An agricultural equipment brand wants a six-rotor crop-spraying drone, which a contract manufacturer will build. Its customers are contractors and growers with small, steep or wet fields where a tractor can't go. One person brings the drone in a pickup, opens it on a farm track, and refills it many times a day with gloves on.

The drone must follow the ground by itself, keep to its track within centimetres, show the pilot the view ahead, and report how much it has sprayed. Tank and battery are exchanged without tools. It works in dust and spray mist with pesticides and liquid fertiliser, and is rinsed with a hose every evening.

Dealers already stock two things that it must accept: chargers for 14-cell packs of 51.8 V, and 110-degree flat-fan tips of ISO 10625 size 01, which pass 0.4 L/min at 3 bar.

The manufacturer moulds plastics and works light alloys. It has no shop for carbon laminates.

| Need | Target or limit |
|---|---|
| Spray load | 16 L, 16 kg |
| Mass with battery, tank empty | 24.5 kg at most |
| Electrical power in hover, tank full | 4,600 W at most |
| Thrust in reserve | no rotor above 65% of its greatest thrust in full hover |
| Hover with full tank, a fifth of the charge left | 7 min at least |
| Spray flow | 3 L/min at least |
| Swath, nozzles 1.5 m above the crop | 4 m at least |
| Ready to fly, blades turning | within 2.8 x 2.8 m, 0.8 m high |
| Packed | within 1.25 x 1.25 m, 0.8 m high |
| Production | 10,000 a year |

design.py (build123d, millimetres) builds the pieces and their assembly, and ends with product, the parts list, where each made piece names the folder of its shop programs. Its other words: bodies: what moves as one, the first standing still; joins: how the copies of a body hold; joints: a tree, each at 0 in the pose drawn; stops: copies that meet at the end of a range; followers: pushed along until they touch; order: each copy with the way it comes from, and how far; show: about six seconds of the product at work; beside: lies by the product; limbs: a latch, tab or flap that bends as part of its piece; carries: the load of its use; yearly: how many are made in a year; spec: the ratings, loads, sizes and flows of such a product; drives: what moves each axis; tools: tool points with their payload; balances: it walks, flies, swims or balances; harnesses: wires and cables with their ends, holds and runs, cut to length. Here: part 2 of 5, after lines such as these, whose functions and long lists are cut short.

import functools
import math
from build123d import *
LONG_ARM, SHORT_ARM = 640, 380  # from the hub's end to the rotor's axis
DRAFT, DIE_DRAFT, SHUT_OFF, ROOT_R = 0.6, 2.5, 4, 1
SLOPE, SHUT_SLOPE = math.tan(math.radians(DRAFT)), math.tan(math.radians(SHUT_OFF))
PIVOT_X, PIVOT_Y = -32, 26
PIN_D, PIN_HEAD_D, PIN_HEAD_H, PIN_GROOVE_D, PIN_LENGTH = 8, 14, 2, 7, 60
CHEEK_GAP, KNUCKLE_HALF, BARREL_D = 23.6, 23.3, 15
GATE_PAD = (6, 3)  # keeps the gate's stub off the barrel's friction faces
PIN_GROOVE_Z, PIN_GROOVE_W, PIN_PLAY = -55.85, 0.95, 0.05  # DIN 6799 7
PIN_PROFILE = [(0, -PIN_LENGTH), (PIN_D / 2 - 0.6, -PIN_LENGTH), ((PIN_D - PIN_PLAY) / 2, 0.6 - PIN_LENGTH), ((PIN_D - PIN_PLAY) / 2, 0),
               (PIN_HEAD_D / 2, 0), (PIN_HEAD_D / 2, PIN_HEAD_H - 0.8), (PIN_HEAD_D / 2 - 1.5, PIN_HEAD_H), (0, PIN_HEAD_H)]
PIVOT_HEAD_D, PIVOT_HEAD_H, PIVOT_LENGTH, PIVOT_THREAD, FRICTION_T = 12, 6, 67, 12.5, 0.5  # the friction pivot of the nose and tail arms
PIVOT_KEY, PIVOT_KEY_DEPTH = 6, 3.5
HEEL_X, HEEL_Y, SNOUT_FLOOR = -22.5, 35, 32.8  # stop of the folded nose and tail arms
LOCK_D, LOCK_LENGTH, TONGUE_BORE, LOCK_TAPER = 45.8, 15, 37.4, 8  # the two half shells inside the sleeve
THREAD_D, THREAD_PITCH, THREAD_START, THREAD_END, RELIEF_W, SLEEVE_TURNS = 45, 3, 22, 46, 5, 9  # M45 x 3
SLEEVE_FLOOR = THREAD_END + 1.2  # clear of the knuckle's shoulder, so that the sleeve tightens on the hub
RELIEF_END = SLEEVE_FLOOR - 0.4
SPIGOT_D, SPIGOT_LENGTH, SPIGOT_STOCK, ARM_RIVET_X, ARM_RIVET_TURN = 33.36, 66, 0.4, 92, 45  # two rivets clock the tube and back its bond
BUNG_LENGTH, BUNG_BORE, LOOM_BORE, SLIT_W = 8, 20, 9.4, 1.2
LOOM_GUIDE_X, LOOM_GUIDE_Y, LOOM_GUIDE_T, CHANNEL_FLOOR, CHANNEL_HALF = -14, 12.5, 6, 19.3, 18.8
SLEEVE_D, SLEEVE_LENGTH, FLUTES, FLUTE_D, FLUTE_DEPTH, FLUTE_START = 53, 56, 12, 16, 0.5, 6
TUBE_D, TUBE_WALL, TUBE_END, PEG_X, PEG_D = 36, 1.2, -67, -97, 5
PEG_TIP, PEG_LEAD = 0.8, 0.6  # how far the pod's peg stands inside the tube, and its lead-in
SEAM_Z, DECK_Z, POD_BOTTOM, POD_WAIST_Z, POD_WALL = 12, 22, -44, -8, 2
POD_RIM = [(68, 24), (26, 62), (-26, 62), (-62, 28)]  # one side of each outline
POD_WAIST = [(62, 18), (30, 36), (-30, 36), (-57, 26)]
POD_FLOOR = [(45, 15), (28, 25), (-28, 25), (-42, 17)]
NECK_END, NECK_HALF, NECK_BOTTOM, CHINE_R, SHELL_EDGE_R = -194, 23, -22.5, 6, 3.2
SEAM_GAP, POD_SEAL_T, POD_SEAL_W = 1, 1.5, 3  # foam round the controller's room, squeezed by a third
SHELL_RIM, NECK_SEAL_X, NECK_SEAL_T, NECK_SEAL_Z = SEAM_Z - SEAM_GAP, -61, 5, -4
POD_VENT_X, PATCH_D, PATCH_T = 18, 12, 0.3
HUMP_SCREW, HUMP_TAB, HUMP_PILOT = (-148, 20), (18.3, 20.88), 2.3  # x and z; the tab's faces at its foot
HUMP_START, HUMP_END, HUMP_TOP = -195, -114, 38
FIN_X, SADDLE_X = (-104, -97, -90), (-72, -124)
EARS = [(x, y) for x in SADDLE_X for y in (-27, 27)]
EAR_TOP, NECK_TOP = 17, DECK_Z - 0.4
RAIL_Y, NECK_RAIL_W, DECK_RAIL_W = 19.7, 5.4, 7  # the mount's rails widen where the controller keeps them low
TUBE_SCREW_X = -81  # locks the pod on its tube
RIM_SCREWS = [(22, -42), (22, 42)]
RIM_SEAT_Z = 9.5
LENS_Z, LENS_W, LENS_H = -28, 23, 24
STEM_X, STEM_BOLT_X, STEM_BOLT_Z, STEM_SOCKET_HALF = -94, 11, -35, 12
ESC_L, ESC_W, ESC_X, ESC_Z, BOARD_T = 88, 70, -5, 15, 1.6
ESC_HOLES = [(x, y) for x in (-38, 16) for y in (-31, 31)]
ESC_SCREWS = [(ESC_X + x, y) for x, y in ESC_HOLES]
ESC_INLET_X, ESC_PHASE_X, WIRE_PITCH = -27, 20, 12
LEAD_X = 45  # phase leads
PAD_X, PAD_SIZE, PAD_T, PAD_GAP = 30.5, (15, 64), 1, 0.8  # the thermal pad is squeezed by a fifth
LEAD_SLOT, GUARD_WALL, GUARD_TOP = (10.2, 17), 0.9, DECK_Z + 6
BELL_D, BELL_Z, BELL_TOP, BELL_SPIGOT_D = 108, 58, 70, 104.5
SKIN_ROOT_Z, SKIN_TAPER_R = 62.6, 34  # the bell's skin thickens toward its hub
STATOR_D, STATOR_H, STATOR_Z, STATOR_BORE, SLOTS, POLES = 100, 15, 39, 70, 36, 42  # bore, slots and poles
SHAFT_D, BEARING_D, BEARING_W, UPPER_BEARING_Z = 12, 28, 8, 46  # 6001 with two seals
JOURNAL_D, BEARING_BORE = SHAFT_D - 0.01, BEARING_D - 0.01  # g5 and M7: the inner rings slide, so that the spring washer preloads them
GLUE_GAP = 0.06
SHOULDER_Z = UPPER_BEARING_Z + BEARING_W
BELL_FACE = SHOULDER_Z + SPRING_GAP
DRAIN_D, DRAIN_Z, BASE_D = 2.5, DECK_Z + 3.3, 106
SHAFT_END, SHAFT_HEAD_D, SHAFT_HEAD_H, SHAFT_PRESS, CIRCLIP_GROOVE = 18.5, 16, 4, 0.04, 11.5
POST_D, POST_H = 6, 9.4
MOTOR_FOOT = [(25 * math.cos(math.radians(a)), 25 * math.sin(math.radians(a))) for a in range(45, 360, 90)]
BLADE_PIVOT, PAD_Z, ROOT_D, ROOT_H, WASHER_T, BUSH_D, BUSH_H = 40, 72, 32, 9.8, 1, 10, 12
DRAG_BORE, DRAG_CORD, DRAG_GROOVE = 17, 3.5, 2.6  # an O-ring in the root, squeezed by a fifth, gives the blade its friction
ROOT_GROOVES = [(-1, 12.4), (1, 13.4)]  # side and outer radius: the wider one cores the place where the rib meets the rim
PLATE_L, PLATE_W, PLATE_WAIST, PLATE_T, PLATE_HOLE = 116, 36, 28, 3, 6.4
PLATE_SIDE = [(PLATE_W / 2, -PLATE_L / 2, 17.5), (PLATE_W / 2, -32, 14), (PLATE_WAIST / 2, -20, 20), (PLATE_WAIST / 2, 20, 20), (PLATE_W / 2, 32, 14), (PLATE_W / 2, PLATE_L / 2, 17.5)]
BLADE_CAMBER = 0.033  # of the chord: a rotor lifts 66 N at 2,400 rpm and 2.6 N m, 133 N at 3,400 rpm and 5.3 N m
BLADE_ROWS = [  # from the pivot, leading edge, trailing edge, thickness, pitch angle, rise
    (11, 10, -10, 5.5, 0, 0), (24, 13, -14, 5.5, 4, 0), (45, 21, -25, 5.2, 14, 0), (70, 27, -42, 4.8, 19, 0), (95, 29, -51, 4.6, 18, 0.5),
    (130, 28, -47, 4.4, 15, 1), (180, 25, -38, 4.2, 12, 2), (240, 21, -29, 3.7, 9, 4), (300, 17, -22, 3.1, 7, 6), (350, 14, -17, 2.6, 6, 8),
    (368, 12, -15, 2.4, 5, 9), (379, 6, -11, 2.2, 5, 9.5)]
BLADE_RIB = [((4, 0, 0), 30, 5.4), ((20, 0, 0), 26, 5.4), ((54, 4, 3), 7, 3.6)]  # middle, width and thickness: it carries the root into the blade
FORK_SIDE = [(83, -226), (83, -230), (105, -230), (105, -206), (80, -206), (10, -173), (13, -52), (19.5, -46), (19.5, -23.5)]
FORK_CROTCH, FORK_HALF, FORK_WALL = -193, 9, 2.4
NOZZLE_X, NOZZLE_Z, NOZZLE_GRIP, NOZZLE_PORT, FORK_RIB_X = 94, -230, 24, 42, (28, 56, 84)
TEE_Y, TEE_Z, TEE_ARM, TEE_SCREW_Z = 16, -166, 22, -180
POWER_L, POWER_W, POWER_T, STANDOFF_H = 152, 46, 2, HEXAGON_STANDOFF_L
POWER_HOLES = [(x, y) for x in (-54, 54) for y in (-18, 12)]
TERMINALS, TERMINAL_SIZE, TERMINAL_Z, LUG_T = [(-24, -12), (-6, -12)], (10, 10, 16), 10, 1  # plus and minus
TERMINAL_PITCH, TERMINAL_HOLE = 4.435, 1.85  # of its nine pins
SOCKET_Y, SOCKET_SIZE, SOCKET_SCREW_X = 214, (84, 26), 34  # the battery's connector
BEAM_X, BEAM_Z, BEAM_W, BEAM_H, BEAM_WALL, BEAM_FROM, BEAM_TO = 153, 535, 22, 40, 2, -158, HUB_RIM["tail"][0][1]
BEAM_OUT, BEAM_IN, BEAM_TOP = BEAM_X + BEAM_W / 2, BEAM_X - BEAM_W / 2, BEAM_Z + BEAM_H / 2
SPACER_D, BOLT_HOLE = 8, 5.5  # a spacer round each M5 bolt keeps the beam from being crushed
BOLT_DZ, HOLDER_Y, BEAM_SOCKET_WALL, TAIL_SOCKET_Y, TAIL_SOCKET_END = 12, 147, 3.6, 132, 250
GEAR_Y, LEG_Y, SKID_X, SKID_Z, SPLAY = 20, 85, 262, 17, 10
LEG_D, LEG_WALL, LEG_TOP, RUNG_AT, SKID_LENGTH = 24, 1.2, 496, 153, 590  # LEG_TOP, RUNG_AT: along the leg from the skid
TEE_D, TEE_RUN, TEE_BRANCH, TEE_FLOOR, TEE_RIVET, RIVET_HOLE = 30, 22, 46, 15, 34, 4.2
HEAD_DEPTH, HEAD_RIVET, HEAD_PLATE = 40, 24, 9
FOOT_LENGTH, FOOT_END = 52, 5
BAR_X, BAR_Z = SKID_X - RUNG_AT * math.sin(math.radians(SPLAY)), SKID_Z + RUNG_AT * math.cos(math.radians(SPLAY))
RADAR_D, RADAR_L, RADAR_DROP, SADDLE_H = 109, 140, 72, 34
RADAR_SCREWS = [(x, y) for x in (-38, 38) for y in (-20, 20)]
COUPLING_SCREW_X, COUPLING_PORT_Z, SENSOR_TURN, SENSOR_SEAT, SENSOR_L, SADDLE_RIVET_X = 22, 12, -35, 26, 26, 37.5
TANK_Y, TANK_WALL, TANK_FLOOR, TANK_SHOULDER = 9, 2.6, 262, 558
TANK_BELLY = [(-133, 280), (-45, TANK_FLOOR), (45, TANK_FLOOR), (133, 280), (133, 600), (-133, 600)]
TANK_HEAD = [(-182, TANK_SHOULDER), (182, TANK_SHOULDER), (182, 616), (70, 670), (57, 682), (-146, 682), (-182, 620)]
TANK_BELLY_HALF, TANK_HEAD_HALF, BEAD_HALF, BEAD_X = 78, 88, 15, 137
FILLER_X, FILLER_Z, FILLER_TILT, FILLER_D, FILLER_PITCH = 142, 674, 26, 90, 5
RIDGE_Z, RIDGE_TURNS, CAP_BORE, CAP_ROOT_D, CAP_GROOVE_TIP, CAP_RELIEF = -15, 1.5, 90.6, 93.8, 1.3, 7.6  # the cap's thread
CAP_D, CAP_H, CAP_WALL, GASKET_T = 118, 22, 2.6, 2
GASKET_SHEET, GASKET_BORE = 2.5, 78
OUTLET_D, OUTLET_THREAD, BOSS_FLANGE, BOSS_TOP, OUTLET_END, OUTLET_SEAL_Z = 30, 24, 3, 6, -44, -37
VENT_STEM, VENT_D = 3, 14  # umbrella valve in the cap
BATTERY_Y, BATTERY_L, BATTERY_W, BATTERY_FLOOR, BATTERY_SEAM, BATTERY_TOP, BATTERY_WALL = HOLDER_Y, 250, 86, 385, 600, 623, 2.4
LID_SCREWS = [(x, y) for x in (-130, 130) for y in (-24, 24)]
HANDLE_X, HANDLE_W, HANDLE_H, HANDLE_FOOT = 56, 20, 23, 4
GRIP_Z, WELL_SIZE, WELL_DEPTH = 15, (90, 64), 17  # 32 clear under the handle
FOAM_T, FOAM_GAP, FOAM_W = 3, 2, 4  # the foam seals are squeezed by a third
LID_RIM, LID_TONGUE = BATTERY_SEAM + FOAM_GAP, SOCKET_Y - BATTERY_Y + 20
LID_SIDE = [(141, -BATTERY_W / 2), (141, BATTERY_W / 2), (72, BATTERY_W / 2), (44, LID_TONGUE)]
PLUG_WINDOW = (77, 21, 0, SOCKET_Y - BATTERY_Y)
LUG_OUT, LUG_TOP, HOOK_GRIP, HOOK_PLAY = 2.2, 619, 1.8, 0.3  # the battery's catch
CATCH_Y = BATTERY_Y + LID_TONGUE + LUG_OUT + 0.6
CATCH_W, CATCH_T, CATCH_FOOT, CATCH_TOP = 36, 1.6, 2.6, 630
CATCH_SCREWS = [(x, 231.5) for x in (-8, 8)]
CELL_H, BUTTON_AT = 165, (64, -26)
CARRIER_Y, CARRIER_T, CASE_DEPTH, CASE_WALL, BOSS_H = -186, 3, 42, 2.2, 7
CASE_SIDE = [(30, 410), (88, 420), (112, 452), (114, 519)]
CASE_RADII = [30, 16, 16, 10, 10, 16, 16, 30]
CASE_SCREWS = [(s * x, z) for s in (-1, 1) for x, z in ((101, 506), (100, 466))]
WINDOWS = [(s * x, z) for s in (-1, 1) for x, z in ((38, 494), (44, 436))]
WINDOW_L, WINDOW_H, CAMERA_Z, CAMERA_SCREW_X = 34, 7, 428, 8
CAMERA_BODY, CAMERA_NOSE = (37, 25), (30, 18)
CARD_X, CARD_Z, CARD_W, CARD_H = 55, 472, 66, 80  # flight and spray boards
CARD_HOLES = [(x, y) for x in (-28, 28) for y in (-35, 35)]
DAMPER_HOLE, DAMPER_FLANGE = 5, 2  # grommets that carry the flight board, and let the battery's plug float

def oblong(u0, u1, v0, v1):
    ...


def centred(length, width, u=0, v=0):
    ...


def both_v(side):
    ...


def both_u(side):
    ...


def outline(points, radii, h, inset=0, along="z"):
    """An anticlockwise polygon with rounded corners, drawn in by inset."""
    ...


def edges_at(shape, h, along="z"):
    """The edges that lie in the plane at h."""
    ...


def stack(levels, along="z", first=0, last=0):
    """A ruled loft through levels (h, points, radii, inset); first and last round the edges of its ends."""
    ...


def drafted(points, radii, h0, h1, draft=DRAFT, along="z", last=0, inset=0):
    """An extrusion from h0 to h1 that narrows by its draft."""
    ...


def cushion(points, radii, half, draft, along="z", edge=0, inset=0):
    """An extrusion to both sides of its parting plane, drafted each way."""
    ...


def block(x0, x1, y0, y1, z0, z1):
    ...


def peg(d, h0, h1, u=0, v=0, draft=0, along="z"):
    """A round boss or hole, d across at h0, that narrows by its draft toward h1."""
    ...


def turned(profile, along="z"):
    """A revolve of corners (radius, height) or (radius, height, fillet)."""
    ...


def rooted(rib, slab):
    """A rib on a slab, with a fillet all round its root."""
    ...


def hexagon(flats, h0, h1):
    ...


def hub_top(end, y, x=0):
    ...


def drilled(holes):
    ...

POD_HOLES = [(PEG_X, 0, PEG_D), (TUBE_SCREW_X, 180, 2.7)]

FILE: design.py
TUBES = {
    "long_tube": (TUBE_D, TUBE_WALL, THREAD_END - LONG_ARM, TUBE_END, [*POD_HOLES, *((ARM_RIVET_X - LONG_ARM, s * ARM_RIVET_TURN, RIVET_HOLE) for s in (-1, 1))]),
    "short_tube": (TUBE_D, TUBE_WALL, THREAD_END - SHORT_ARM, TUBE_END, [*POD_HOLES, *((ARM_RIVET_X - SHORT_ARM, s * ARM_RIVET_TURN, RIVET_HOLE) for s in (-1, 1))]),
    "leg": (LEG_D, LEG_WALL, TEE_FLOOR, LEG_TOP, [(TEE_RIVET, 0, RIVET_HOLE), (RUNG_AT, 0, RIVET_HOLE), (LEG_TOP - HEAD_RIVET, 90, RIVET_HOLE)]),
    "skid": (LEG_D, LEG_WALL, -SKID_LENGTH / 2, SKID_LENGTH / 2, [(s * LEG_Y, 0, RIVET_HOLE) for s in (-1, 1)]),
    "rung": (LEG_D, LEG_WALL, TEE_FLOOR - LEG_Y, LEG_Y - TEE_FLOOR, [(0, SPLAY - 90, RIVET_HOLE), *((s * (LEG_Y - TEE_RIVET), 0, RIVET_HOLE) for s in (-1, 1))]),
    "cross_bar": (LEG_D, LEG_WALL, TEE_FLOOR - int(BAR_X), int(BAR_X) - TEE_FLOOR, [(s * x, 180, RIVET_HOLE) for s in (-1, 1) for x in (BAR_X - TEE_RIVET, SADDLE_RIVET_X)]),
    "bearing_spacer": (27, 1.5, DECK_Z + BEARING_W, UPPER_BEARING_Z, []),  # its faced ends set the spring washer's squeeze
    "beam_spacer": (SPACER_D, 1, BEAM_WALL - BEAM_W / 2, BEAM_W / 2, []),
}


def tube(name):
    d, wall, start, end, holes = TUBES[name]
    with BuildPart() as length:
        with BuildSketch(Plane.XY.offset(start)):
            Circle(d / 2)
            Circle(d / 2 - wall, mode=Mode.SUBTRACT)
        extrude(amount=end - start)
        for z, angle, hole in holes:
            add(Rot(0, 0, angle) * peg(hole, 0, d, 0, z, along="x"), mode=Mode.SUBTRACT)
    return length.part


def make_long_tube():
    return tube("long_tube")


def make_short_tube():
    return tube("short_tube")


def make_leg():
    return tube("leg")


def make_skid():
    return tube("skid")


def make_rung():
    return tube("rung")


def make_cross_bar():
    return tube("cross_bar")


def make_beam_spacer():
    return tube("beam_spacer")


def make_bearing_spacer():
    return tube("bearing_spacer")


# ---- Landing gear fittings
def tee_bores(reach=1):
    branch = peg(LEG_D + 0.1, TEE_FLOOR, TEE_BRANCH + reach, draft=-DRAFT) + peg(LEG_D - 2, TEE_FLOOR + 1, 0, draft=DRAFT)
    return [*(peg(LEG_D + 0.1, 0, s * (TEE_RUN + reach), draft=-DRAFT, along="y") for s in (-1, 1)), branch]


def make_tube_tee():
    with BuildPart() as tee:
        add(turned([(0, -TEE_RUN), (TEE_D / 2, -TEE_RUN, 1.5), (TEE_D / 2, TEE_RUN, 1.5), (0, TEE_RUN)], "y"))
        add(turned([(0, 0), (TEE_D / 2 - 0.6, 0), (TEE_D / 2, TEE_FLOOR + 2), (TEE_D / 2, TEE_BRANCH, 1.5), (0, TEE_BRANCH)]))
        add(tee_bores(), mode=Mode.SUBTRACT)
        add([peg(RIVET_HOLE, 5, TEE_D, 0, z, along="x") for z in (0, TEE_RIVET)], mode=Mode.SUBTRACT)
    return tee.part


def leg_top():
    """The top of a leg, from the middle of the beam's outer face."""
    return Pos(SKID_X - BEAM_OUT, 0, SKID_Z - BEAM_Z) * Rot(0, -SPLAY, 0) * Pos(0, 0, LEG_TOP)


def leg_head_bore(reach=1):
    return leg_top() * peg(LEG_D + 0.1, 0, -HEAD_DEPTH - reach, draft=-0.8)


def leg_head_pockets():
    return [drafted(oblong(-7.5, 7.5, low, high), 2.5, -1, 4, SPLAY + DIE_DRAFT, "x") for low, high in ((-28, -17.5), (-6.5, 6.5))]


def leg_head_casting():
    with BuildPart() as head:
        add(leg_top() * turned([(0, -HEAD_DEPTH), (TEE_D / 2, -HEAD_DEPTH, 1), (TEE_D / 2, 2.6, 2), (0, 3.8)]))
        plate = [(-1, -30), (HEAD_PLATE + 4, -30), (HEAD_PLATE, -19), (HEAD_PLATE, 20), (-1, 20)]
        add(cushion(plate, [0, 0, 3, 3, 0], 12, 1.5, "y") & block(0, 30, -20, 20, -40, 30))
        add([leg_head_bore(), *leg_head_pockets()], mode=Mode.SUBTRACT)
        add(leg_top() * peg(RIVET_HOLE, 5, TEE_D, 0, -HEAD_RIVET, along="y"), mode=Mode.SUBTRACT)
    return head.part


def make_leg_head():
    with BuildPart() as head:
        add(leg_head_casting())
        add([peg(5.5, -1, HEAD_PLATE + 1, 0, z, along="x") for z in (-BOLT_DZ, BOLT_DZ)], mode=Mode.SUBTRACT)
    return head.part


def make_skid_foot():
    """Glued over the skid's end, which lies at z = 0."""
    with BuildPart() as foot:
        add(turned([(0, 0), (LEG_D / 2 + 0.05, 0), (LEG_D / 2 + 0.05, FOOT_END - FOOT_LENGTH, 0.8), (SKID_Z, FOOT_END - FOOT_LENGTH), (SKID_Z, FOOT_END, 7), (0, FOOT_END)]))
    return foot.part


def saddle_body(wall=0):
    return drafted(centred(62, 40), 7, 0.5 - wall, SADDLE_H - wall, 1.5, last=4 - wall, inset=wall)


def make_radar_saddle():
    """Riveted to the cross bar (along x, at z = 0), it clamps the radar and carries the tank's coupling."""
    with BuildPart() as saddle:
        add(drafted(centred(90, 54), 6, 0.5, 4.5, 1))
        add(saddle_body())
        fillet(saddle.edges(Select.NEW).group_by(Axis.Z)[-1], 1.5 * ROOT_R)
        add(peg(LEG_D + 6, -44, 44, along="x") & drafted(centred(87, 50), 0, 0.5, 20, 1.5))
        add(saddle_body(3), mode=Mode.SUBTRACT)
        add(peg(LEG_D, -50, 50, along="x"), mode=Mode.SUBTRACT)
        add([peg(4.5, 0, 5, x, y) for x, y in RADAR_SCREWS] + [peg(RIVET_HOLE, 5, TEE_D, s * SADDLE_RIVET_X) for s in (-1, 1)], mode=Mode.SUBTRACT)
        for s in (-1, 1):
            add(peg(8, SADDLE_H - 1, SADDLE_H - 14, s * COUPLING_SCREW_X, draft=1))
            add(peg(2.95, SADDLE_H - 15, SADDLE_H + 1, s * COUPLING_SCREW_X, draft=DRAFT), mode=Mode.SUBTRACT)
    return saddle.part


# ---- Hinge
def knuckle_cores(reach=1):
    """The cable way, as the two cores that meet in it: from the hub's side, from the tube's side."""
    meet, start = THREAD_END - 4, PIVOT_X - BARREL_D / 2 - reach
    channel = drafted(oblong(-40, CHANNEL_FLOOR, -CHANNEL_HALF, CHANNEL_HALF), 1.5, -4.5, start, -1, "x")
    flat = drafted(oblong(-42, 0, -32, 32), 0, LOCK_LENGTH + 0.3, start, -DRAFT, "x")
    return [peg(34.5, meet, -6, draft=-1, along="x") + channel + flat, peg(26, meet, THREAD_END + SPIGOT_LENGTH + reach, draft=-1, along="x")]


def knuckle_casting():
    spigot, end, root = SPIGOT_D / 2 + SPIGOT_STOCK, THREAD_END + SPIGOT_LENGTH, THREAD_D / 2 - 2
    with BuildPart() as knuckle:
        add(turned([(0, -2), (LOCK_D / 2, -2), (LOCK_D / 2, LOCK_LENGTH + 1), (root, THREAD_START - RELIEF_W), (root, THREAD_START),
                    (THREAD_D / 2, THREAD_START + 1.2), (THREAD_D / 2, THREAD_END - 2), (root, THREAD_END - 0.8),
                    (spigot, THREAD_END), (spigot, end - 3), (spigot - 1.1, end - 0.4), (spigot - 3.1, end), (0, end)], "x"))
        neck = [(-1, -1), (-1, 23), (HEEL_X + 2, 24), (HEEL_X + 2, HEEL_Y), (HEEL_X - 2, HEEL_Y), (HEEL_X - 2, 29), (PIVOT_X, 29), (PIVOT_X - 3, 20), (-9, -1)]
        add(cushion(neck, [0, 1, 1, 1, 1, 1, 0, 0, 0], LOCK_D / 2 - 0.2, 1))
        add(Pos(PIVOT_X, PIVOT_Y) * turned([(0, -KNUCKLE_HALF), (BARREL_D / 2 - 0.4, -KNUCKLE_HALF), (BARREL_D / 2, 0), (BARREL_D / 2 - 0.4, KNUCKLE_HALF), (0, KNUCKLE_HALF)]))
        add(drafted(centred(*GATE_PAD, PIVOT_Y), 0, PIVOT_X, PIVOT_X - BARREL_D / 2 - 0.1, 0, "x"))
        add(knuckle_cores(), mode=Mode.SUBTRACT)
        add([peg(6.2, 0, s * 25, PIVOT_X, PIVOT_Y, -1.5) for s in (-1, 1)], mode=Mode.SUBTRACT)
    return knuckle.part


def spigot_holes():
    """Four, so that two lie underneath whichever way the knuckle folds."""
    ways = [Vector(0, 0, 1).rotate(Axis.X, ARM_RIVET_TURN + 90 * k) for k in range(4)]
    return [(tuple(Vector(ARM_RIVET_X, 0, 0) - way * (SPIGOT_D / 2)), tuple(way), RIVET_HOLE, 7) for way in ways]


def make_knuckle():
    with BuildPart() as knuckle:
        add(knuckle_casting())
        add(turned(oblong(SPIGOT_D / 2, TUBE_D / 2, THREAD_END, THREAD_END + SPIGOT_LENGTH), "x"), mode=Mode.SUBTRACT)
        add([peg(PIN_D, -25, 25, PIVOT_X, PIVOT_Y), *drilled(spigot_holes())], mode=Mode.SUBTRACT)
    return knuckle.part


def sleeve_bore():
    minor = (THREAD_D - THREAD_PITCH) / 2
    return turned([(0, -1), (LOCK_D / 2 + 1.5, -1), (LOCK_D / 2 + 0.22, 1.5), (LOCK_D / 2 + 0.02, THREAD_START), (minor + 0.12, THREAD_START + 1),
                   (minor - 0.12, SLEEVE_FLOOR), (TUBE_D / 2 + 0.5, SLEEVE_FLOOR), (TUBE_D / 2 + 0.3, SLEEVE_LENGTH), (0, SLEEVE_LENGTH)])


def sleeve_moulding():
    with BuildPart() as sleeve:
        add(turned([(0, 0), (SLEEVE_D / 2, 0), (SLEEVE_D / 2 - 0.6, SLEEVE_FLOOR + 2.5, 2), (22.5, SLEEVE_FLOOR + 3.5), (22, SLEEVE_LENGTH, 1.5), (0, SLEEVE_LENGTH)]))
        add(sleeve_bore(), mode=Mode.SUBTRACT)
        with PolarLocations((SLEEVE_D + FLUTE_D) / 2 - FLUTE_DEPTH, FLUTES, 180 / FLUTES):
            add(peg(FLUTE_D, FLUTE_START, SLEEVE_LENGTH, draft=-0.7), mode=Mode.SUBTRACT)
    return sleeve.part


def make_lock_sleeve():
    """Screwed over both half shells until it is tight against the hub."""
    with BuildPart() as sleeve:
        add(sleeve_moulding())
        add([peg(THREAD_D, THREAD_START, RELIEF_END), peg(THREAD_D + 0.4, RELIEF_END - RELIEF_W, RELIEF_END)], mode=Mode.SUBTRACT)
    return sleeve.part


def make_arm_bung():
    """Lines the end of the knuckle's spigot. Its funnel leads the loom in, and its bore passes the loom's plugs."""
    r = BUNG_BORE / 2
    with BuildPart() as bung:
        add(turned([(12.6, -BUNG_LENGTH), (13.6, -BUNG_LENGTH), (14.2, 1.5 - BUNG_LENGTH), (14.4, 0), (16.3, 0), (16.2, 2), (r + 2, 2), (r, 0)]))
    return bung.part


def make_loom_guide():
    """Glued into the knuckle's channel, it keeps the loom away from the edges that pass each other. The loom is pushed in sideways, through the slit."""
    back, front = LOOM_GUIDE_X - LOOM_GUIDE_T / 2, LOOM_GUIDE_X + LOOM_GUIDE_T / 2
    with BuildPart() as guide:
        add(drafted(oblong(5.6, CHANNEL_FLOOR, -CHANNEL_HALF, CHANNEL_HALF), 1.5, back, front, 1, "x", inset=-0.18))
        add([peg(LOOM_BORE, back, front, LOOM_GUIDE_Y, 0, -DRAFT, "x"), drafted(oblong(0, LOOM_GUIDE_Y, -SLIT_W / 2, SLIT_W / 2), 0, back, front, -DRAFT, "x")], mode=Mode.SUBTRACT)
    return guide.part


def make_hinge_pin():
    with BuildPart() as pin:
        add(turned(PIN_PROFILE))
        add(turned(oblong(PIN_GROOVE_D / 2, PIN_D, PIN_GROOVE_Z - PIN_GROOVE_W, PIN_GROOVE_Z)), mode=Mode.SUBTRACT)
    return pin.part


def pivot_profile(tip):
    """The pivot bolt, with its threaded end so thick."""
    r, head, run_out = (PIN_D - PIN_PLAY) / 2, (PIVOT_HEAD_D - 2 * PIN_PLAY) / 2, PIVOT_THREAD - PIVOT_LENGTH
    return [(0, -PIVOT_LENGTH), (3.2, -PIVOT_LENGTH), (tip / 2, tip / 2 - 3.2 - PIVOT_LENGTH), (tip / 2, run_out), (r, run_out + 0.1), (r, 0),
            (head, 0), (head, PIVOT_HEAD_H - 0.6), (head - 0.6, PIVOT_HEAD_H), (0, PIVOT_HEAD_H)]


def make_pivot_bolt():
    """Its head is a journal in one cheek, and draws the knuckle against the other between two friction washers, which hold the unlocked arm up."""
    with BuildPart() as bolt:
        add(turned(pivot_profile(PIN_D)))
        add(hexagon(PIVOT_KEY, PIVOT_HEAD_H - PIVOT_KEY_DEPTH, PIVOT_HEAD_H), mode=Mode.SUBTRACT)
    return bolt.part


# ---- Pod
def mount_bodies(wall=0):
    """Deck, neck and hump."""
    rim, low = both_v(POD_RIM), SEAM_Z - wall
    return [stack([(low, rim, 22, wall), (SEAM_Z + 3 - 0.4 * wall, rim, 22, 0.25 + wall), (DECK_Z - wall, rim, 22, 7 + 0.4 * wall)]),
            drafted(oblong(HUMP_END - 14, -57, -22, 22), 7, low, NECK_TOP - wall, 5, last=4 - wall, inset=wall),
            stack([(low, oblong(HUMP_START, HUMP_END, -23, 23), 6, wall), (30 - 0.4 * wall, oblong(HUMP_START, HUMP_END, -23, 23), 6, 1 + wall),
                   (HUMP_TOP - wall, oblong(HUMP_START + 7, HUMP_END - 22, -17, 17), 4, 0.4 * wall)])]


def tube_seat():
    return peg(TUBE_D, HUMP_START - 5, TUBE_END + 1.5, along="x")


def lead_slot(z0, z1):
    return drafted(centred(*LEAD_SLOT, LEAD_X), 4.6, z0, z1, DIE_DRAFT)


def make_lead_grommet():
    """Lines the slot through the mount and the motor's base, so that the phase leads don't chafe."""
    under, slot = DECK_Z - POD_WALL, centred(*LEAD_SLOT, LEAD_X)
    with BuildPart() as grommet:
        add(drafted(slot, 4.6, under, GUARD_TOP, inset=0.12))
        add(drafted(centred(LEAD_SLOT[0] + 0.4, LEAD_SLOT[1] + 7, LEAD_X), 3, under, under - 1.2, 2))
        add(drafted(slot, 4.6, under - 1.2, GUARD_TOP, inset=GUARD_WALL), mode=Mode.SUBTRACT)
    return grommet.part


def deck_wells(wall=0):
    """A blind cup under the shaft, and the pedestal that takes the controller's heat."""
    floor, top = ESC_Z + 1.2 + wall, DECK_Z + 1
    return [turned([(0, floor), (8.4 - wall, floor), (12.6 - wall, DECK_Z - 3.2 + wall), (12.8 - wall, top), (0, top)]),
            drafted(centred(*PAD_SIZE, PAD_X), 3, ESC_Z + PAD_GAP + 1.6 * wall, top, -5, inset=1.6 * wall)]


def mount_casting():
    with BuildPart() as mount:
        add(mount_bodies())
        for x in FIN_X:
            add(drafted(centred(3.2, 34, x), 1, DECK_Z - 1.5, 35, DIE_DRAFT))
        for x, y in EARS:
            add(drafted(centred(10, 12, x, y - math.copysign(1, y)), 4, SEAM_Z, EAR_TOP, DIE_DRAFT))
        with BuildPart(mode=Mode.SUBTRACT):
            add(mount_bodies(POD_WALL))
            for x in (*SADDLE_X, -160):  # saddles that bear on the tube
                add(drafted(centred(2, 60, x), 0, SEAM_Z + 0.5, HUMP_TOP, -2), mode=Mode.SUBTRACT)
            add(peg(8, SEAM_Z + 4, DECK_Z, TUBE_SCREW_X, draft=-3), mode=Mode.SUBTRACT)
            for s in (-1, 1):  # rails that stiffen the neck
                add(drafted(centred(51, NECK_RAIL_W, -76.5, s * RAIL_Y), 2, SEAM_Z, DECK_Z, -DIE_DRAFT), mode=Mode.SUBTRACT)
                add(drafted(centred(32, DECK_RAIL_W, -39, s * RAIL_Y), 2, ESC_Z + 1, DECK_Z, -DIE_DRAFT), mode=Mode.SUBTRACT)
            add(drafted(centred(POD_SEAL_W, 40, NECK_SEAL_X), 0, SEAM_Z, DECK_Z, -DIE_DRAFT), mode=Mode.SUBTRACT)  # carries the seal across the neck
            add(deck_wells(), mode=Mode.SUBTRACT)
            add([peg(7, ESC_Z, DECK_Z, x, y, -3) for x, y in ESC_SCREWS] + [peg(7, SEAM_Z, DECK_Z, x, y, -3) for x, y in RIM_SCREWS], mode=Mode.SUBTRACT)
        add(tube_seat(), mode=Mode.SUBTRACT)
        add([peg(4.7, DECK_Z - 3, DECK_Z + 1, x, y, DIE_DRAFT) for x, y in MOTOR_FOOT], mode=Mode.SUBTRACT)
        add([peg(4.2, EAR_TOP, SEAM_Z, x, y, DIE_DRAFT) for x, y in EARS], mode=Mode.SUBTRACT)
        add(peg(4.1, TUBE_D / 2 - 1, DECK_Z, TUBE_SCREW_X, draft=DIE_DRAFT), mode=Mode.SUBTRACT)
        add([*deck_wells(1.7), lead_slot(DECK_Z - 3, DECK_Z + 1)], mode=Mode.SUBTRACT)
    return mount.part


def hump_holes(d):
    x, z = HUMP_SCREW
    return [((x, s * NECK_HALF, z), (0, -s, 0), d, 7) for s in (-1, 1)]


def make_motor_mount():
    with BuildPart() as mount:
        add(mount_casting())
        add([peg(3, SEAM_Z - 1, DECK_Z + 1, x, y) for x, y in ESC_SCREWS + RIM_SCREWS], mode=Mode.SUBTRACT)  # M3
        add(drilled(hump_holes(3.4)), mode=Mode.SUBTRACT)
    return mount.part


def shell_bodies(wall=0):
    """Tub and neck."""
    rim, plan = both_v(POD_RIM), oblong(NECK_END, -36, -NECK_HALF, NECK_HALF)
    top, brim, chine, floor = SHELL_RIM + wall, 8 + 0.6 * wall, -10 + 0.4 * wall, NECK_BOTTOM + wall
    tub = stack([(top, rim, 22, wall), (brim, rim, 22, 0.4 + wall), (POD_WAIST_Z + 0.6 * wall, both_v(POD_WAIST), 10, 0.9 * wall),
                 (POD_BOTTOM + wall, both_v(POD_FLOOR), 7, 0.7 * wall)], last=4 - wall)
    neck = stack([(top, plan, 4, wall), (chine, plan, 4, 0.5 + wall), (floor, oblong(NECK_END + 1 + 0.6 * wall, -38, -11, 11), 4, 0.4 * wall)], last=SHELL_EDGE_R - wall)
    section, r = both_u([(11 - 0.4 * wall, floor), (NECK_HALF - 0.5 - wall, chine), (NECK_HALF - wall, top)]), CHINE_R - wall
    return [tub.fillet(SHELL_EDGE_R - wall, edges_at(tub, brim)), neck & drafted(section, [0, r, 0, 0, r, 0], NECK_END - 1, 0, 0, "x", inset=-0.03)]


def shell_seat():
    """The tube drops into it; the neck stays below the mount, so that the screws squeeze the tube."""
    r = TUBE_D / 2
    gaps = ((0.3, TUBE_END + 1.5), (16 * SHUT_SLOPE, NECK_END + 5))  # the notch in the end wall leans more, where the mould's halves shut on each other
    return [tube_seat(), *(drafted(both_u([(r, 0), (r + lean, 16)]), 0, NECK_END - 5, end, 0, "x") for lean, end in gaps)]


def level_peg():
    """Stands up through the hole in the tube's underside. It levels the motor, and locks the pod opposite the tube screw."""
    floor, tip = NECK_BOTTOM + POD_WALL, TUBE_WALL + PEG_TIP - TUBE_D / 2
    pin = peg(PEG_D - 0.1, floor, tip, PEG_X, draft=1)
    return rooted(pin.chamfer(PEG_LEAD, None, edges_at(pin, tip)), peg(2 * PEG_D, floor, floor - POD_WALL / 2, PEG_X))


def hump_tabs():
    """They stand up inside the hump, and take its screws."""
    (x, z), (inner, outer) = HUMP_SCREW, HUMP_TAB
    levels = ((SHELL_RIM, 10, inner, outer), (z + 4.5, 9.6, inner + 0.15, outer - 0.75))
    return [stack([(h, centred(width, b - a, x, s * (a + b) / 2), 0.6, 0) for h, width, a, b in levels]) for s in (-1, 1)]


def neck_seal_ribs():
    """The neck's seal stands between them."""
    window = drafted(both_u([(13, -15), (14, SEAM_Z)]), [8, 0, 0, 8], NECK_SEAL_X - 8, NECK_SEAL_X + 8, 0, "x")
    return [drafted(centred(1.1, 46, NECK_SEAL_X + s * (NECK_SEAL_T / 2 + 0.75)), 0, SHELL_RIM - 0.5, NECK_BOTTOM, -DRAFT) - window for s in (-1, 1)]


def make_neck_seal():
    """Closes the controller's room against the tube and the neck, and grips the loom, which is set in sealant there."""
    wall, back, r = NECK_HALF - POD_WALL, NECK_SEAL_X - NECK_SEAL_T / 2, CHINE_R - POD_WALL
    with BuildPart() as seal:
        add(drafted(both_u([(10.2, NECK_BOTTOM + POD_WALL), (wall - 0.5, -9.2), (wall, SHELL_RIM - 0.3)]), [0.5, r, 0.5, 0.5, r, 0.5], back, back + NECK_SEAL_T, along="x", inset=-0.3))
        add(peg(LOOM_BORE, back, back + NECK_SEAL_T, 0, NECK_SEAL_Z, -DRAFT, "x"), mode=Mode.SUBTRACT)
    return seal.part


def shell_moulding(side_arm):
    with BuildPart() as shell:
        add(shell_bodies())
        for x, y in EARS:
            add(drafted(centred(8, 10, x, y - math.copysign(1, y)), 3, SHELL_RIM, -2, 1))
        if side_arm:  # socket of the stem
            add(drafted(centred(46, 2 * STEM_SOCKET_HALF + 0.3, STEM_X), 3, NECK_BOTTOM + 3, POD_BOTTOM))
            root = rooted(drafted(centred(46, 2 * STEM_SOCKET_HALF, STEM_X), 3, NECK_BOTTOM + 3, POD_BOTTOM), block(-130, -60, -20, 20, NECK_BOTTOM, NECK_BOTTOM + 4))
            add(root & drafted(centred(52, 17, STEM_X), 0, NECK_BOTTOM + 0.5, NECK_BOTTOM - ROOT_R, SHUT_OFF))
            vault = drafted(both_u([(FORK_HALF + 1, POD_BOTTOM - 2), (FORK_HALF + 0.05, NECK_BOTTOM)]), ROOT_R, STEM_X - 21, STEM_X + 21, 0, "x")
            add(drafted(centred(39.4, 2 * FORK_HALF + 0.1, STEM_X), 0.5, NECK_BOTTOM, POD_BOTTOM - 1, -DRAFT) & vault, mode=Mode.SUBTRACT)
            add([peg(4.5, -20, 20, STEM_X + s * STEM_BOLT_X, STEM_BOLT_Z, along="y") for s in (-1, 1)], mode=Mode.SUBTRACT)
        with BuildPart(mode=Mode.SUBTRACT):
            add(shell_bodies(POD_WALL))
            for x in SADDLE_X:
                add(drafted(centred(1.6, 60, x), 0, SEAM_Z, NECK_BOTTOM, -DRAFT), mode=Mode.SUBTRACT)
            add([peg(10.5, SEAM_Z, -12, x, y, -1) for x, y in RIM_SCREWS], mode=Mode.SUBTRACT)
            add([*neck_seal_ribs(), *(drafted(centred(10, 6, HUMP_SCREW[0], s * (HUMP_TAB[0] + 3)), 0.6, SHELL_RIM, NECK_BOTTOM, -DRAFT) for s in (-1, 1))], mode=Mode.SUBTRACT)
        add([*hump_tabs(), *(peg(7, SHELL_RIM, SEAM_Z, x, y, 1) for x, y in RIM_SCREWS)])  # the posts set the seal's squeeze
        add(shell_seat(), mode=Mode.SUBTRACT)
        add(level_peg())
        add([peg(2.8, SEAM_Z, -3, x, y) for x, y in EARS], mode=Mode.SUBTRACT)
        for x, y in RIM_SCREWS:
            add([peg(6.6, RIM_SEAT_Z, -14, x, y, -1), peg(3.4, RIM_SEAT_Z, SEAM_Z, x, y)], mode=Mode.SUBTRACT)
        add([drafted(oblong(49.5, 55, -8, 8), 1, -40, -14, 1), drafted(oblong(46, 49.9, -7.6, 7.6), 0, -31, -24, -1)], mode=Mode.SUBTRACT)  # lamp window with a blunt sill
        add([peg(3, z - 1, z + 3, x) for x, z in ((POD_VENT_X, POD_BOTTOM), (TUBE_END - 0.5, NECK_BOTTOM))], mode=Mode.SUBTRACT)  # the room's vent, and the neck's drain
        if side_arm:
            add(peg(6.5, POD_BOTTOM - 1, POD_BOTTOM + 3), mode=Mode.SUBTRACT)  # takes a rod antenna, or a second vent
    return shell.part


def pod_shell(side_arm):
    with BuildPart() as shell:
        add(shell_moulding(side_arm))
        add(drilled(hump_holes(HUMP_PILOT)), mode=Mode.SUBTRACT)
    return shell.part


def make_side_pod_shell():
    return pod_shell(True)


def make_centre_pod_shell():
    return pod_shell(False)


def make_lamp_lens():
    with BuildPart() as lens:
        add(drafted(centred(LENS_W, LENS_H), 4, 0, 2.4, 10, last=1.2))
    return lens.part


def board(length, width, thickness, holes, wires=(), hole=3.2):
    with BuildPart() as laminate:
        with BuildSketch():
            RectangleRounded(length, width, 3)
            with Locations(*holes):
                Circle(hole / 2, mode=Mode.SUBTRACT)
            for x, y, d in wires:
                with Locations((x, y)):
                    Circle(d / 2, mode=Mode.SUBTRACT)
        extrude(amount=thickness)
    return laminate.part


def make_speed_controller():
    return board(ESC_L, ESC_W, BOARD_T, ESC_HOLES, [(x, k * WIRE_PITCH, 3.75) for x, row in ((ESC_INLET_X, (-0.5, 0.5)), (ESC_PHASE_X, (-1, 0, 1))) for k in row])


def make_power_board():
    pins = [(x + u * TERMINAL_PITCH, y + v * TERMINAL_PITCH, TERMINAL_HOLE) for x, y in TERMINALS for u in (-1, 0, 1) for v in (-1, 0, 1)]
    return board(POWER_L, POWER_W, POWER_T, POWER_HOLES, pins)


def make_flight_board():
    return board(CARD_W, CARD_H, BOARD_T, CARD_HOLES, hole=DAMPER_HOLE)


def make_spray_board():
    return board(CARD_W, CARD_H, BOARD_T, CARD_HOLES)


# ---- Motor
def base_casting():
    floor, seat, top = DECK_Z + 1.8, STATOR_BORE / 2, STATOR_Z + STATOR_H
    with BuildPart() as base:
        add(turned([(13.6, DECK_Z), (BASE_D / 2, DECK_Z), (52.6, 35), (51.2, 35), (50.7, floor, 0.8),
                    (seat + 1.9, floor, 0.8), (seat + 1.4, STATOR_Z + 0.4), (seat + 0.8, STATOR_Z + 0.4), (seat + 0.4, top), (seat - 1.5, top), (seat - 2.2, floor, 0.8),
                    (17, floor, 0.8), (16.1, SHOULDER_Z + 2), (11.4, SHOULDER_Z + 2), (11.5, SHOULDER_Z - 0.4), (12.8, SHOULDER_Z - 0.4)]))
        with PolarLocations(25, 4, 45):  # bosses and ribs
            add(peg(8.5, floor - 1, DECK_Z + 10, draft=3))
            add(drafted(centred(18, 2.6), 0, floor - 1, DECK_Z + 9, DIE_DRAFT))
        add([peg(3, DECK_Z, DECK_Z + 10, x, y, 1.2) for x, y in MOTOR_FOOT], mode=Mode.SUBTRACT)
        add(lead_slot(DECK_Z - 1, floor + 1), mode=Mode.SUBTRACT)
    return base.part

def make_motor_base():
    with BuildPart() as base:
        add(base_casting())
        add(turned([(0, DECK_Z), (BEARING_BORE / 2 + 0.4, DECK_Z), (BEARING_BORE / 2, DECK_Z + 0.4), (BEARING_BORE / 2, SHOULDER_Z), (0, SHOULDER_Z)]), mode=Mode.SUBTRACT)
        seat, top = (STATOR_BORE - GLUE_GAP) / 2, STATOR_Z + STATOR_H
        add(turned([(seat, STATOR_Z), (40, STATOR_Z), (40, top), (seat - 0.4, top), (seat, top - 0.4)]), mode=Mode.SUBTRACT)
        add([peg(4, DECK_Z, DECK_Z + 11, x, y) for x, y in MOTOR_FOOT], mode=Mode.SUBTRACT)  # M4
        add([peg(DRAIN_D, s * BASE_D / 2, s * (BASE_D / 2 - 5), 0, DRAIN_Z, along="y") for s in (-1, 1)], mode=Mode.SUBTRACT)  # drains
    return base.part


def bell_casting():
    r, spigot = BELL_D / 2, BELL_SPIGOT_D / 2
    with BuildPart() as bell:
        add(turned([(5.6, BELL_FACE - 0.4), (8, BELL_FACE - 0.4), (8.2, BELL_Z), (10.2, BELL_Z + 0.4), (10.4, SKIN_ROOT_Z, 2), (SKIN_TAPER_R, 63.7), (50, 61.6, 0.8), (50.5, BELL_FACE),
                    (spigot + 0.3, BELL_FACE), (spigot + 0.45, BELL_Z), (r, BELL_Z), (r - 0.15, 63, 2), (24, 67), (10.8, 67, 0.8), (10.6, BELL_TOP), (5.2, BELL_TOP)]))
        with PolarLocations(BLADE_PIVOT, 2):  # the lower half of the blade clamp
            add(turned([(10.3, 64.4), (13, 64.4), (12.7, PAD_Z), (10.7, PAD_Z)]) + turned([(10.2, 62.2), (13.1, 62.2), (13, 64.4), (10.3, 64.4)]) - Pos(-BLADE_PIVOT, 0) * bell_hollow(0.8))
            add(turned([(2.05, 61), (6.3, 61), (6.5, 64), (6.1, PAD_Z), (2.3, PAD_Z)]))
            add(peg(4.6, PAD_Z, 60, draft=1.3), mode=Mode.SUBTRACT)
    return bell.part


def bell_hollow(wall):
    """What lies under the bell's skin, and so far into it."""
    return turned([(0, 40), (51.3, 40), (51.3, 61.4 + wall), (24, 65 + wall), (0, 65 + wall)])


def make_motor_bell():
    spigot = BELL_SPIGOT_D / 2
    with BuildPart() as bell:
        add(bell_casting())
        add([peg(SHAFT_D, 50, PAD_Z), peg(20, 50, BELL_FACE)], mode=Mode.SUBTRACT)
        add(turned([(spigot - 0.4, BELL_FACE), (55, BELL_FACE), (55, BELL_Z), (spigot, BELL_Z), (spigot, BELL_FACE + 0.4)]), mode=Mode.SUBTRACT)
        with PolarLocations(BLADE_PIVOT, 2):
            add(peg(6, 60, PAD_Z), mode=Mode.SUBTRACT)  # M6
    return bell.part


def make_motor_shaft():
    r, press, head, top = JOURNAL_D / 2, (SHAFT_D + SHAFT_PRESS) / 2, SHAFT_HEAD_D / 2, BELL_TOP + SHAFT_HEAD_H
    with BuildPart() as shaft:
        add(turned([(0, SHAFT_END), (r - 0.5, SHAFT_END), (r, SHAFT_END + 0.5), (r, BELL_FACE), (press, BELL_FACE + 1), (press, BELL_TOP), (head, BELL_TOP), (head, top),
                    (POST_D / 2, top), (POST_D / 2, top + POST_H), (0, top + POST_H)]))
        add(peg(SHAFT_D + 1, DECK_Z - 1.1, DECK_Z) - peg(CIRCLIP_GROOVE, DECK_Z - 1.1, DECK_Z), mode=Mode.SUBTRACT)  # DIN 471 12 x 1
    return shaft.part


# ---- Propeller
def chord_point(row, y, lift=0):
    x, _, _, _, pitch, rise = row
    return Vector(x, y, rise + y * math.tan(math.radians(pitch)) + lift)


def camber_point(row, t, lift=0):
    """So far above the camber line, at the share t of the chord."""
    x, lead, trail = row[:3]
    arch = BLADE_CAMBER * min(max(x - 24, 0) / 46, 1) * (lead - trail)
    return chord_point(row, lead + (trail - lead) * t, 4 * t * (1 - t) * arch + lift)


def aerofoil(row):
    thick, above = row[3], 0.5 + 0.2 * min(row[0] / 70, 1)  # share of the thickness above the camber line
    shape = [(0, 0), (0.05, 0.55), (0.15, 0.88), (0.32, 1), (0.55, 0.84), (0.8, 0.44), (1, 0)]
    upper, lower = ([camber_point(row, t, s * (0.45 + (thick - 0.9) * share * h)) for t, h in shape] for s, share in ((1, above), (-1, 1 - above)))
    steps = [t for t, _ in shape]
    return Wire([Edge.make_spline(upper, parameters=steps), Edge.make_line(upper[-1], lower[-1]), Edge.make_spline(lower, parameters=steps), Edge.make_line(lower[0], upper[0])])


def make_anticlockwise_blade():
    half, r = ROOT_H / 2, ROOT_D / 2
    with BuildPart() as blade:
        for middle, width, thick in BLADE_RIB:
            with BuildSketch(Plane(middle, x_dir=(0, 1, 0), z_dir=(1, 0, 0))):
                SlotOverall(width, thick)
        loft(ruled=True)
        add(Solid.make_loft([aerofoil(row) for row in BLADE_ROWS]))
        add(Rot(0, 0, 180) * turned([(0, -half), (r - 0.15, -half, 0.8), (r, 0), (r - 0.15, half, 0.8), (0, half)]))
        add(peg(BUSH_D + 0.2, -half, half), mode=Mode.SUBTRACT)
        for s, outer in ROOT_GROOVES:  # the root is cored out under the washers; the upper groove takes the friction ring
            floor, inner = s * (half - DRAG_GROOVE), DRAG_BORE / 2 - 0.4
            add(turned([(inner, floor), (outer, floor), (outer + 0.1, s * half), (inner - 0.1, s * half)]), mode=Mode.SUBTRACT)
    return blade.part


def make_clockwise_blade():
    with BuildPart() as blade:
        add(make_anticlockwise_blade())
        mirror(about=Plane.XZ, mode=Mode.REPLACE)
    return blade.part


def plate_corners():
    """Across, along, radius."""
    return PLATE_SIDE + [(-x, -y, r) for x, y, r in PLATE_SIDE]


def make_blade_plate():
    with BuildPart() as plate:
        with BuildSketch():
            add(Face(outline([(-y, x) for x, y, _ in plate_corners()], [r for _, _, r in plate_corners()], 0)))
            with PolarLocations(BLADE_PIVOT, 2):
                Circle(PLATE_HOLE / 2, mode=Mode.SUBTRACT)
        extrude(amount=PLATE_T)
    return plate.part


# ---- Fork
def fork_body(wall=0):
    """Open toward +y."""
    points = [(0, FORK_CROTCH), *both_u(FORK_SIDE[1:])]
    radii = [3, 3, 3, 6, 8, 4, 3, 3]
    return drafted(points, [12, *radii, *reversed(radii)], FORK_HALF + wall, wall - FORK_HALF, along="y", last=0 if wall else 2, inset=wall)


def make_nozzle_fork():
    with BuildPart() as fork:
        add(fork_body())
        with BuildPart(mode=Mode.SUBTRACT):
            add(fork_body(FORK_WALL))
            ribs = [centred(40, 1.4, 0, STEM_BOLT_Z)] + [centred(1.4, 80, s * x, -205) for s in (-1, 1) for x in FORK_RIB_X]
            for k, z in enumerate(range(-166, -60, 22)):  # zigzag against twisting
                x = 13 * (-1) ** k
                ribs.append([(x - 1.1, z), (x + 1.1, z), (1.1 - x, z + 22), (-1.1 - x, z + 22)])
            add([drafted(rib, 0, FORK_HALF - 1, -FORK_HALF, -DRAFT, "y") for rib in ribs], mode=Mode.SUBTRACT)
            add([peg(8.6, FORK_HALF, -FORK_HALF, s * STEM_BOLT_X, STEM_BOLT_Z, -DRAFT, "y") for s in (-1, 1)], mode=Mode.SUBTRACT)
            add(peg(6.4, 0, -FORK_HALF, 0, TEE_SCREW_Z, -DRAFT, "y"), mode=Mode.SUBTRACT)
        add([peg(4.8, FORK_HALF, -FORK_HALF, s * STEM_BOLT_X, STEM_BOLT_Z, DRAFT, "y") for s in (-1, 1)], mode=Mode.SUBTRACT)
        add(peg(2.3, 0, -FORK_HALF, 0, TEE_SCREW_Z, along="y"), mode=Mode.SUBTRACT)
        add([peg(10.3, NOZZLE_Z - 1, NOZZLE_Z + NOZZLE_GRIP + 1, s * NOZZLE_X) for s in (-1, 1)], mode=Mode.SUBTRACT)
    return fork.part


# ---- Tank
def filler():
    """The middle of the filler neck's mouth."""
    return Pos(FILLER_X, 0, FILLER_Z) * Rot(0, FILLER_TILT, 0)


@functools.cache
def tank_body(wall=0, reach=0):
    neck = FILLER_D / 2 - wall
    with BuildPart() as body:
        add(cushion(TANK_BELLY, 26, TANK_BELLY_HALF - wall, 1, "y", 20 - wall, wall))
        add(cushion(TANK_HEAD, [15, 15, 12, 8, 16, 22, 22], TANK_HEAD_HALF - wall, 1, "y", 12 - wall, wall))
        under = body.edges().filter_by(lambda e: all(abs((e @ t).Z - TANK_SHOULDER - wall - 0.8) < 0.9 for t in (0, 0.5, 1)))
        fillet(under.filter_by(lambda e: all(abs(p.X) < BEAD_X and abs(p.Y) < TANK_BELLY_HALF + 0.1 for p in e.vertices())), 2 + wall)
        bead = oblong(-BEAD_X, BEAD_X, 310, 580)
        add(stack([(s * (y - 0.4 * wall), bead, 12, inset + wall) for s, y, inset in ((-1, BEAD_HALF + 1, 6), (-1, BEAD_HALF - 5, 0.2), (0, 0, 0), (1, BEAD_HALF - 5, 0.2), (1, BEAD_HALF + 1, 6))], "y"))
        add(filler() * Rot(0, 0, 45) * turned([(0, -42 - wall), (neck + 6, -42 - wall), (neck + 6, -39 - wall / 3), (neck, -31 - wall / 3), (neck, reach), (0, reach)]))
    return body.part


def helix(radius, crest, depth, z, turns):
    """A right-hand thread of 60 degrees, in half turns: its crest is so wide at this radius, and starts at z."""
    foot = crest / 2 + depth * math.tan(math.radians(30))
    section = Face(Wire.make_polygon([(radius - depth, 0, -foot), (radius, 0, -crest / 2), (radius, 0, crest / 2), (radius - depth, 0, foot)]))
    half = Solid.sweep(section, Edge.make_helix(FILLER_PITCH, FILLER_PITCH / 2, radius), is_frenet=True)
    return [Pos(0, 0, z + k * FILLER_PITCH / 2) * Rot(0, 0, 90 + 180 * k) * half for k in range(round(2 * turns))]


def neck_thread():
    return [filler() * half for half in helix(CAP_ROOT_D / 2 - 0.3, 1, 2.2, RIDGE_Z, RIDGE_TURNS)]


def make_tank():
    with BuildPart() as tank:
        add(tank_body())
        add(neck_thread())
        add(tank_body(TANK_WALL, 1), mode=Mode.SUBTRACT)
        add(peg(OUTLET_D, TANK_FLOOR - 1, TANK_FLOOR + 8, 0, GEAR_Y - TANK_Y), mode=Mode.SUBTRACT)  # outlet
    return tank.part


def cap_moulding():
    """z from the neck's mouth."""
    r, neck, top = CAP_D / 2, FILLER_D / 2, GASKET_T + CAP_WALL
    low = top - CAP_H
    with BuildPart() as cap:
        add(turned([(VENT_STEM / 2, GASKET_T), (neck - 0.1, GASKET_T), (neck + 0.1, low + 2.4), (neck + 2.3, low), (neck + 3.6, low), (neck + 3.9, GASKET_T), (r - 3, GASKET_T, 1), (r - 2.4, low), (r, low),
                    (r - 0.5, top, 3), (42, top), (41.6, top + 2), (39.8, top + 2), (39.4, top), (VENT_STEM / 2, top)]))
        with PolarLocations(4.4, 4):  # air comes in past the umbrella valve
            add(peg(2, GASKET_T, top), mode=Mode.SUBTRACT)
        with PolarLocations(47, 6):
            add(drafted(centred(18, 2.8), 1, top - 1, top + 5, 3))
    return cap.part


def make_tank_cap():
    with BuildPart() as cap:
        add(cap_moulding())
        add([peg(CAP_BORE, -CAP_H, GASKET_T), peg(CAP_ROOT_D + 0.2, GASKET_T - CAP_RELIEF, GASKET_T)], mode=Mode.SUBTRACT)
        for half in helix(CAP_ROOT_D / 2, CAP_GROOVE_TIP, 2, RIDGE_Z - FILLER_PITCH + 0.28, 3.5):  # drawn up against the neck's thread
            add(half, mode=Mode.SUBTRACT)
    return cap.part


def make_cap_gasket():
    with BuildPart() as gasket:
        with BuildSketch():
            Circle(CAP_ROOT_D / 2)
            Circle(GASKET_BORE / 2, mode=Mode.SUBTRACT)
        extrude(amount=GASKET_SHEET)  # squeezed by a fifth
    return gasket.part


# ---- Battery
def battery_body(wall=0):
    return drafted(centred(BATTERY_L, BATTERY_W), 8, BATTERY_SEAM + wall, BATTERY_FLOOR + wall, last=3.5 - wall, inset=wall)


def make_battery_case():
    with BuildPart() as case:
        add(battery_body())
        add(drafted(both_u(LID_SIDE), 10, BATTERY_SEAM, BATTERY_SEAM - BATTERY_WALL, 2))
        under = BATTERY_SEAM - BATTERY_WALL  # the fillet under the flange
        add(rooted(battery_body(), block(-150, 150, -60, 60, under, BATTERY_SEAM + 1)) & drafted(both_u(LID_SIDE), 10, under + 0.5, under - 2 * ROOT_R, 2, inset=0.5))
        add(drafted(centred(*PLUG_WINDOW), 2, BATTERY_SEAM, BATTERY_SEAM - BATTERY_WALL, -2), mode=Mode.SUBTRACT)
        for x, y in LID_SCREWS:
            add(drafted(centred(11, 8, x - math.copysign(1.5, x), y), 2.5, BATTERY_SEAM, BATTERY_SEAM - 14, 1))
            add(peg(2.8, BATTERY_SEAM, BATTERY_SEAM - 14, x, y), mode=Mode.SUBTRACT)
        add(battery_body(BATTERY_WALL), mode=Mode.SUBTRACT)
    return case.part


def lid_body(wall=0):
    """The well gives the fingers room under the handle."""
    well = drafted(centred(*WELL_SIZE), 16, BATTERY_TOP + 1, BATTERY_TOP - WELL_DEPTH - wall, 25, last=5 + wall, inset=-1.1 * wall)
    body = drafted(both_u(LID_SIDE), 10, LID_RIM - wall, BATTERY_TOP - wall, 2, last=6 - wall, inset=wall) - well
    return body.fillet(1.5 * BATTERY_WALL - wall, body.faces().sort_by(Axis.Z)[-1].inner_wires()[0].edges())


def make_battery_lid():
    """Its bosses stand on the case and set the seal's squeeze. Screws and button are set in sealant."""
    with BuildPart() as lid:
        add(lid_body())
        add([drafted(centred(20, 22, math.copysign(125, x), math.copysign(26, y)), 5, BATTERY_TOP - 1, BATTERY_TOP + 1.5, 10) for x, y in LID_SCREWS])  # corner pads
        add([drafted(oblong(x - 1.2, x + 1.2, LID_TONGUE - 2.2, LID_TONGUE + LUG_OUT + 0.2), 0.6, LID_RIM, LUG_TOP) for x in (-8, 0, 8)])  # lugs for the catch
        add(drafted(centred(12, BATTERY_WALL, 0, -BATTERY_W / 2), 0.6, LID_RIM, LID_RIM + 3, 2))  # keeps the gate's stub off the seal
        with BuildPart(mode=Mode.SUBTRACT):
            add(lid_body(BATTERY_WALL))
            add([peg(11.6, BATTERY_SEAM, BATTERY_TOP, x, y, -1) for x, y in LID_SCREWS], mode=Mode.SUBTRACT)
        for x, y in LID_SCREWS:
            add(peg(11.6, BATTERY_SEAM, LID_RIM, x, y, -1))
            add([peg(7.4, BATTERY_SEAM + 3, BATTERY_TOP + 2, x, y, -1), peg(3.8, BATTERY_SEAM, BATTERY_SEAM + 3, x, y)], mode=Mode.SUBTRACT)
        for s in (-1, 1):
            add([drafted(centred(2.4, 64, s * x), 1, BATTERY_TOP - 1, BATTERY_TOP + 2, 5) for x in (80, 94, 108)])
            add([peg(4.5, BATTERY_TOP - 4, BATTERY_TOP, s * HANDLE_X), peg(3.4, BATTERY_TOP - 4, BATTERY_TOP, s * SOCKET_SCREW_X, SOCKET_Y - BATTERY_Y)], mode=Mode.SUBTRACT)
        add(peg(12.2, BATTERY_TOP - 4, BATTERY_TOP, *BUTTON_AT), mode=Mode.SUBTRACT)  # power button
    return lid.part


def catch_pins(start):
    return [peg(3.8, start, hub_top("tail", y) + CATCH_FOOT + 1, x, y - CATCH_Y) for x, y in CATCH_SCREWS]


def make_battery_catch():
    """y from the leaf's inner face. The lid's lugs push the hook aside on their way down; a thumb on the leaf frees them."""
    foot, hook, half = hub_top("tail", CATCH_Y), LUG_TOP + HOOK_PLAY, CATCH_W / 2
    with BuildPart() as catch:
        add(drafted(oblong(-half, half, foot, CATCH_TOP), [0.5, 0.5, 6, 6], 0, CATCH_T, 2, "y"))
        add(drafted(oblong(-half, half, foot, foot + CATCH_FOOT), 0.5, 0, -8.5, along="y"))
        add(stack([(0, oblong(-11, 11, hook, hook + 6), 0, 0), (-0.6 - HOOK_GRIP, oblong(-11, 11, hook, hook + 1), 0, 0.03)], "y"))
        add(catch_pins(foot - 1), mode=Mode.SUBTRACT)
    return catch.part


def handle_body(wall=0):
    """A bridge, open toward +y."""
    arch = both_u([(HANDLE_X - 16, GRIP_Z), (HANDLE_X - 8, 0), (HANDLE_X + 9, 0), (HANDLE_X + 2, HANDLE_H)])
    return drafted(arch, [4, 3.6, 3.6, 8, 8, 3.6, 3.6, 4], HANDLE_W / 2 + wall, wall - HANDLE_W / 2, along="y", last=3.2 - wall, inset=wall)


def make_battery_handle():
    with BuildPart() as handle:
        add(handle_body())
        add(handle_body(2.2) - drafted(oblong(-80, 80, -2, HANDLE_FOOT), 0, -HANDLE_W, HANDLE_W, along="y", inset=-HANDLE_W * SLOPE), mode=Mode.SUBTRACT)
        for x in (-HANDLE_X, HANDLE_X):  # ribs that hold the flats of an M4 nut
            add([drafted(centred(2.2, 4, x + s * 4.6, HANDLE_FOOT + 1), 0, 1 - HANDLE_W / 2, 5, along="y") for s in (-1, 1)])
        add([peg(4.5, -1, 6, s * HANDLE_X) for s in (-1, 1)], mode=Mode.SUBTRACT)
    return handle.part


# ---- Avionics and pump group
def case_body(wall=0):
    return drafted(both_u(CASE_SIDE), CASE_RADII, wall - FOAM_GAP, wall - CASE_DEPTH, 1.5, "y", last=6 - wall, inset=wall)


def make_avionics_case():
    with BuildPart() as case:
        add(case_body())
        for s in (-1, 1):  # raised cheeks
            cheek = [(s * x, z) for x, z in ((68, 432), (84, 430), (92, 446), (92, 496), (78, 508), (64, 486))]
            add(drafted(cheek[::s], 3, 0.5 - CASE_DEPTH, -CASE_DEPTH - 0.8, 35, "y"))
        with BuildPart(mode=Mode.SUBTRACT):
            add(case_body(CASE_WALL))
            add([peg(10, -BOSS_H, -CASE_DEPTH, x, z, -DRAFT, "y") for x, z in CASE_SCREWS], mode=Mode.SUBTRACT)
        for x, z in CASE_SCREWS:
            add([peg(6.2, -BOSS_H - CASE_WALL, -CASE_DEPTH - 1, x, z, -DRAFT, "y"), peg(3.2, -BOSS_H, -BOSS_H - 3, x, z, along="y")], mode=Mode.SUBTRACT)
        for x, z in WINDOWS:
            add(drafted(centred(WINDOW_L + 0.3, WINDOW_H + 0.3, x, z), 2, 3 - CASE_DEPTH, -CASE_DEPTH - 1, 1, "y"), mode=Mode.SUBTRACT)
        add(drafted(centred(*CAMERA_NOSE, 0, CAMERA_Z), 3, 3.5 - CASE_DEPTH, -CASE_DEPTH - 1, 1, "y", inset=-0.5), mode=Mode.SUBTRACT)
    return case.part
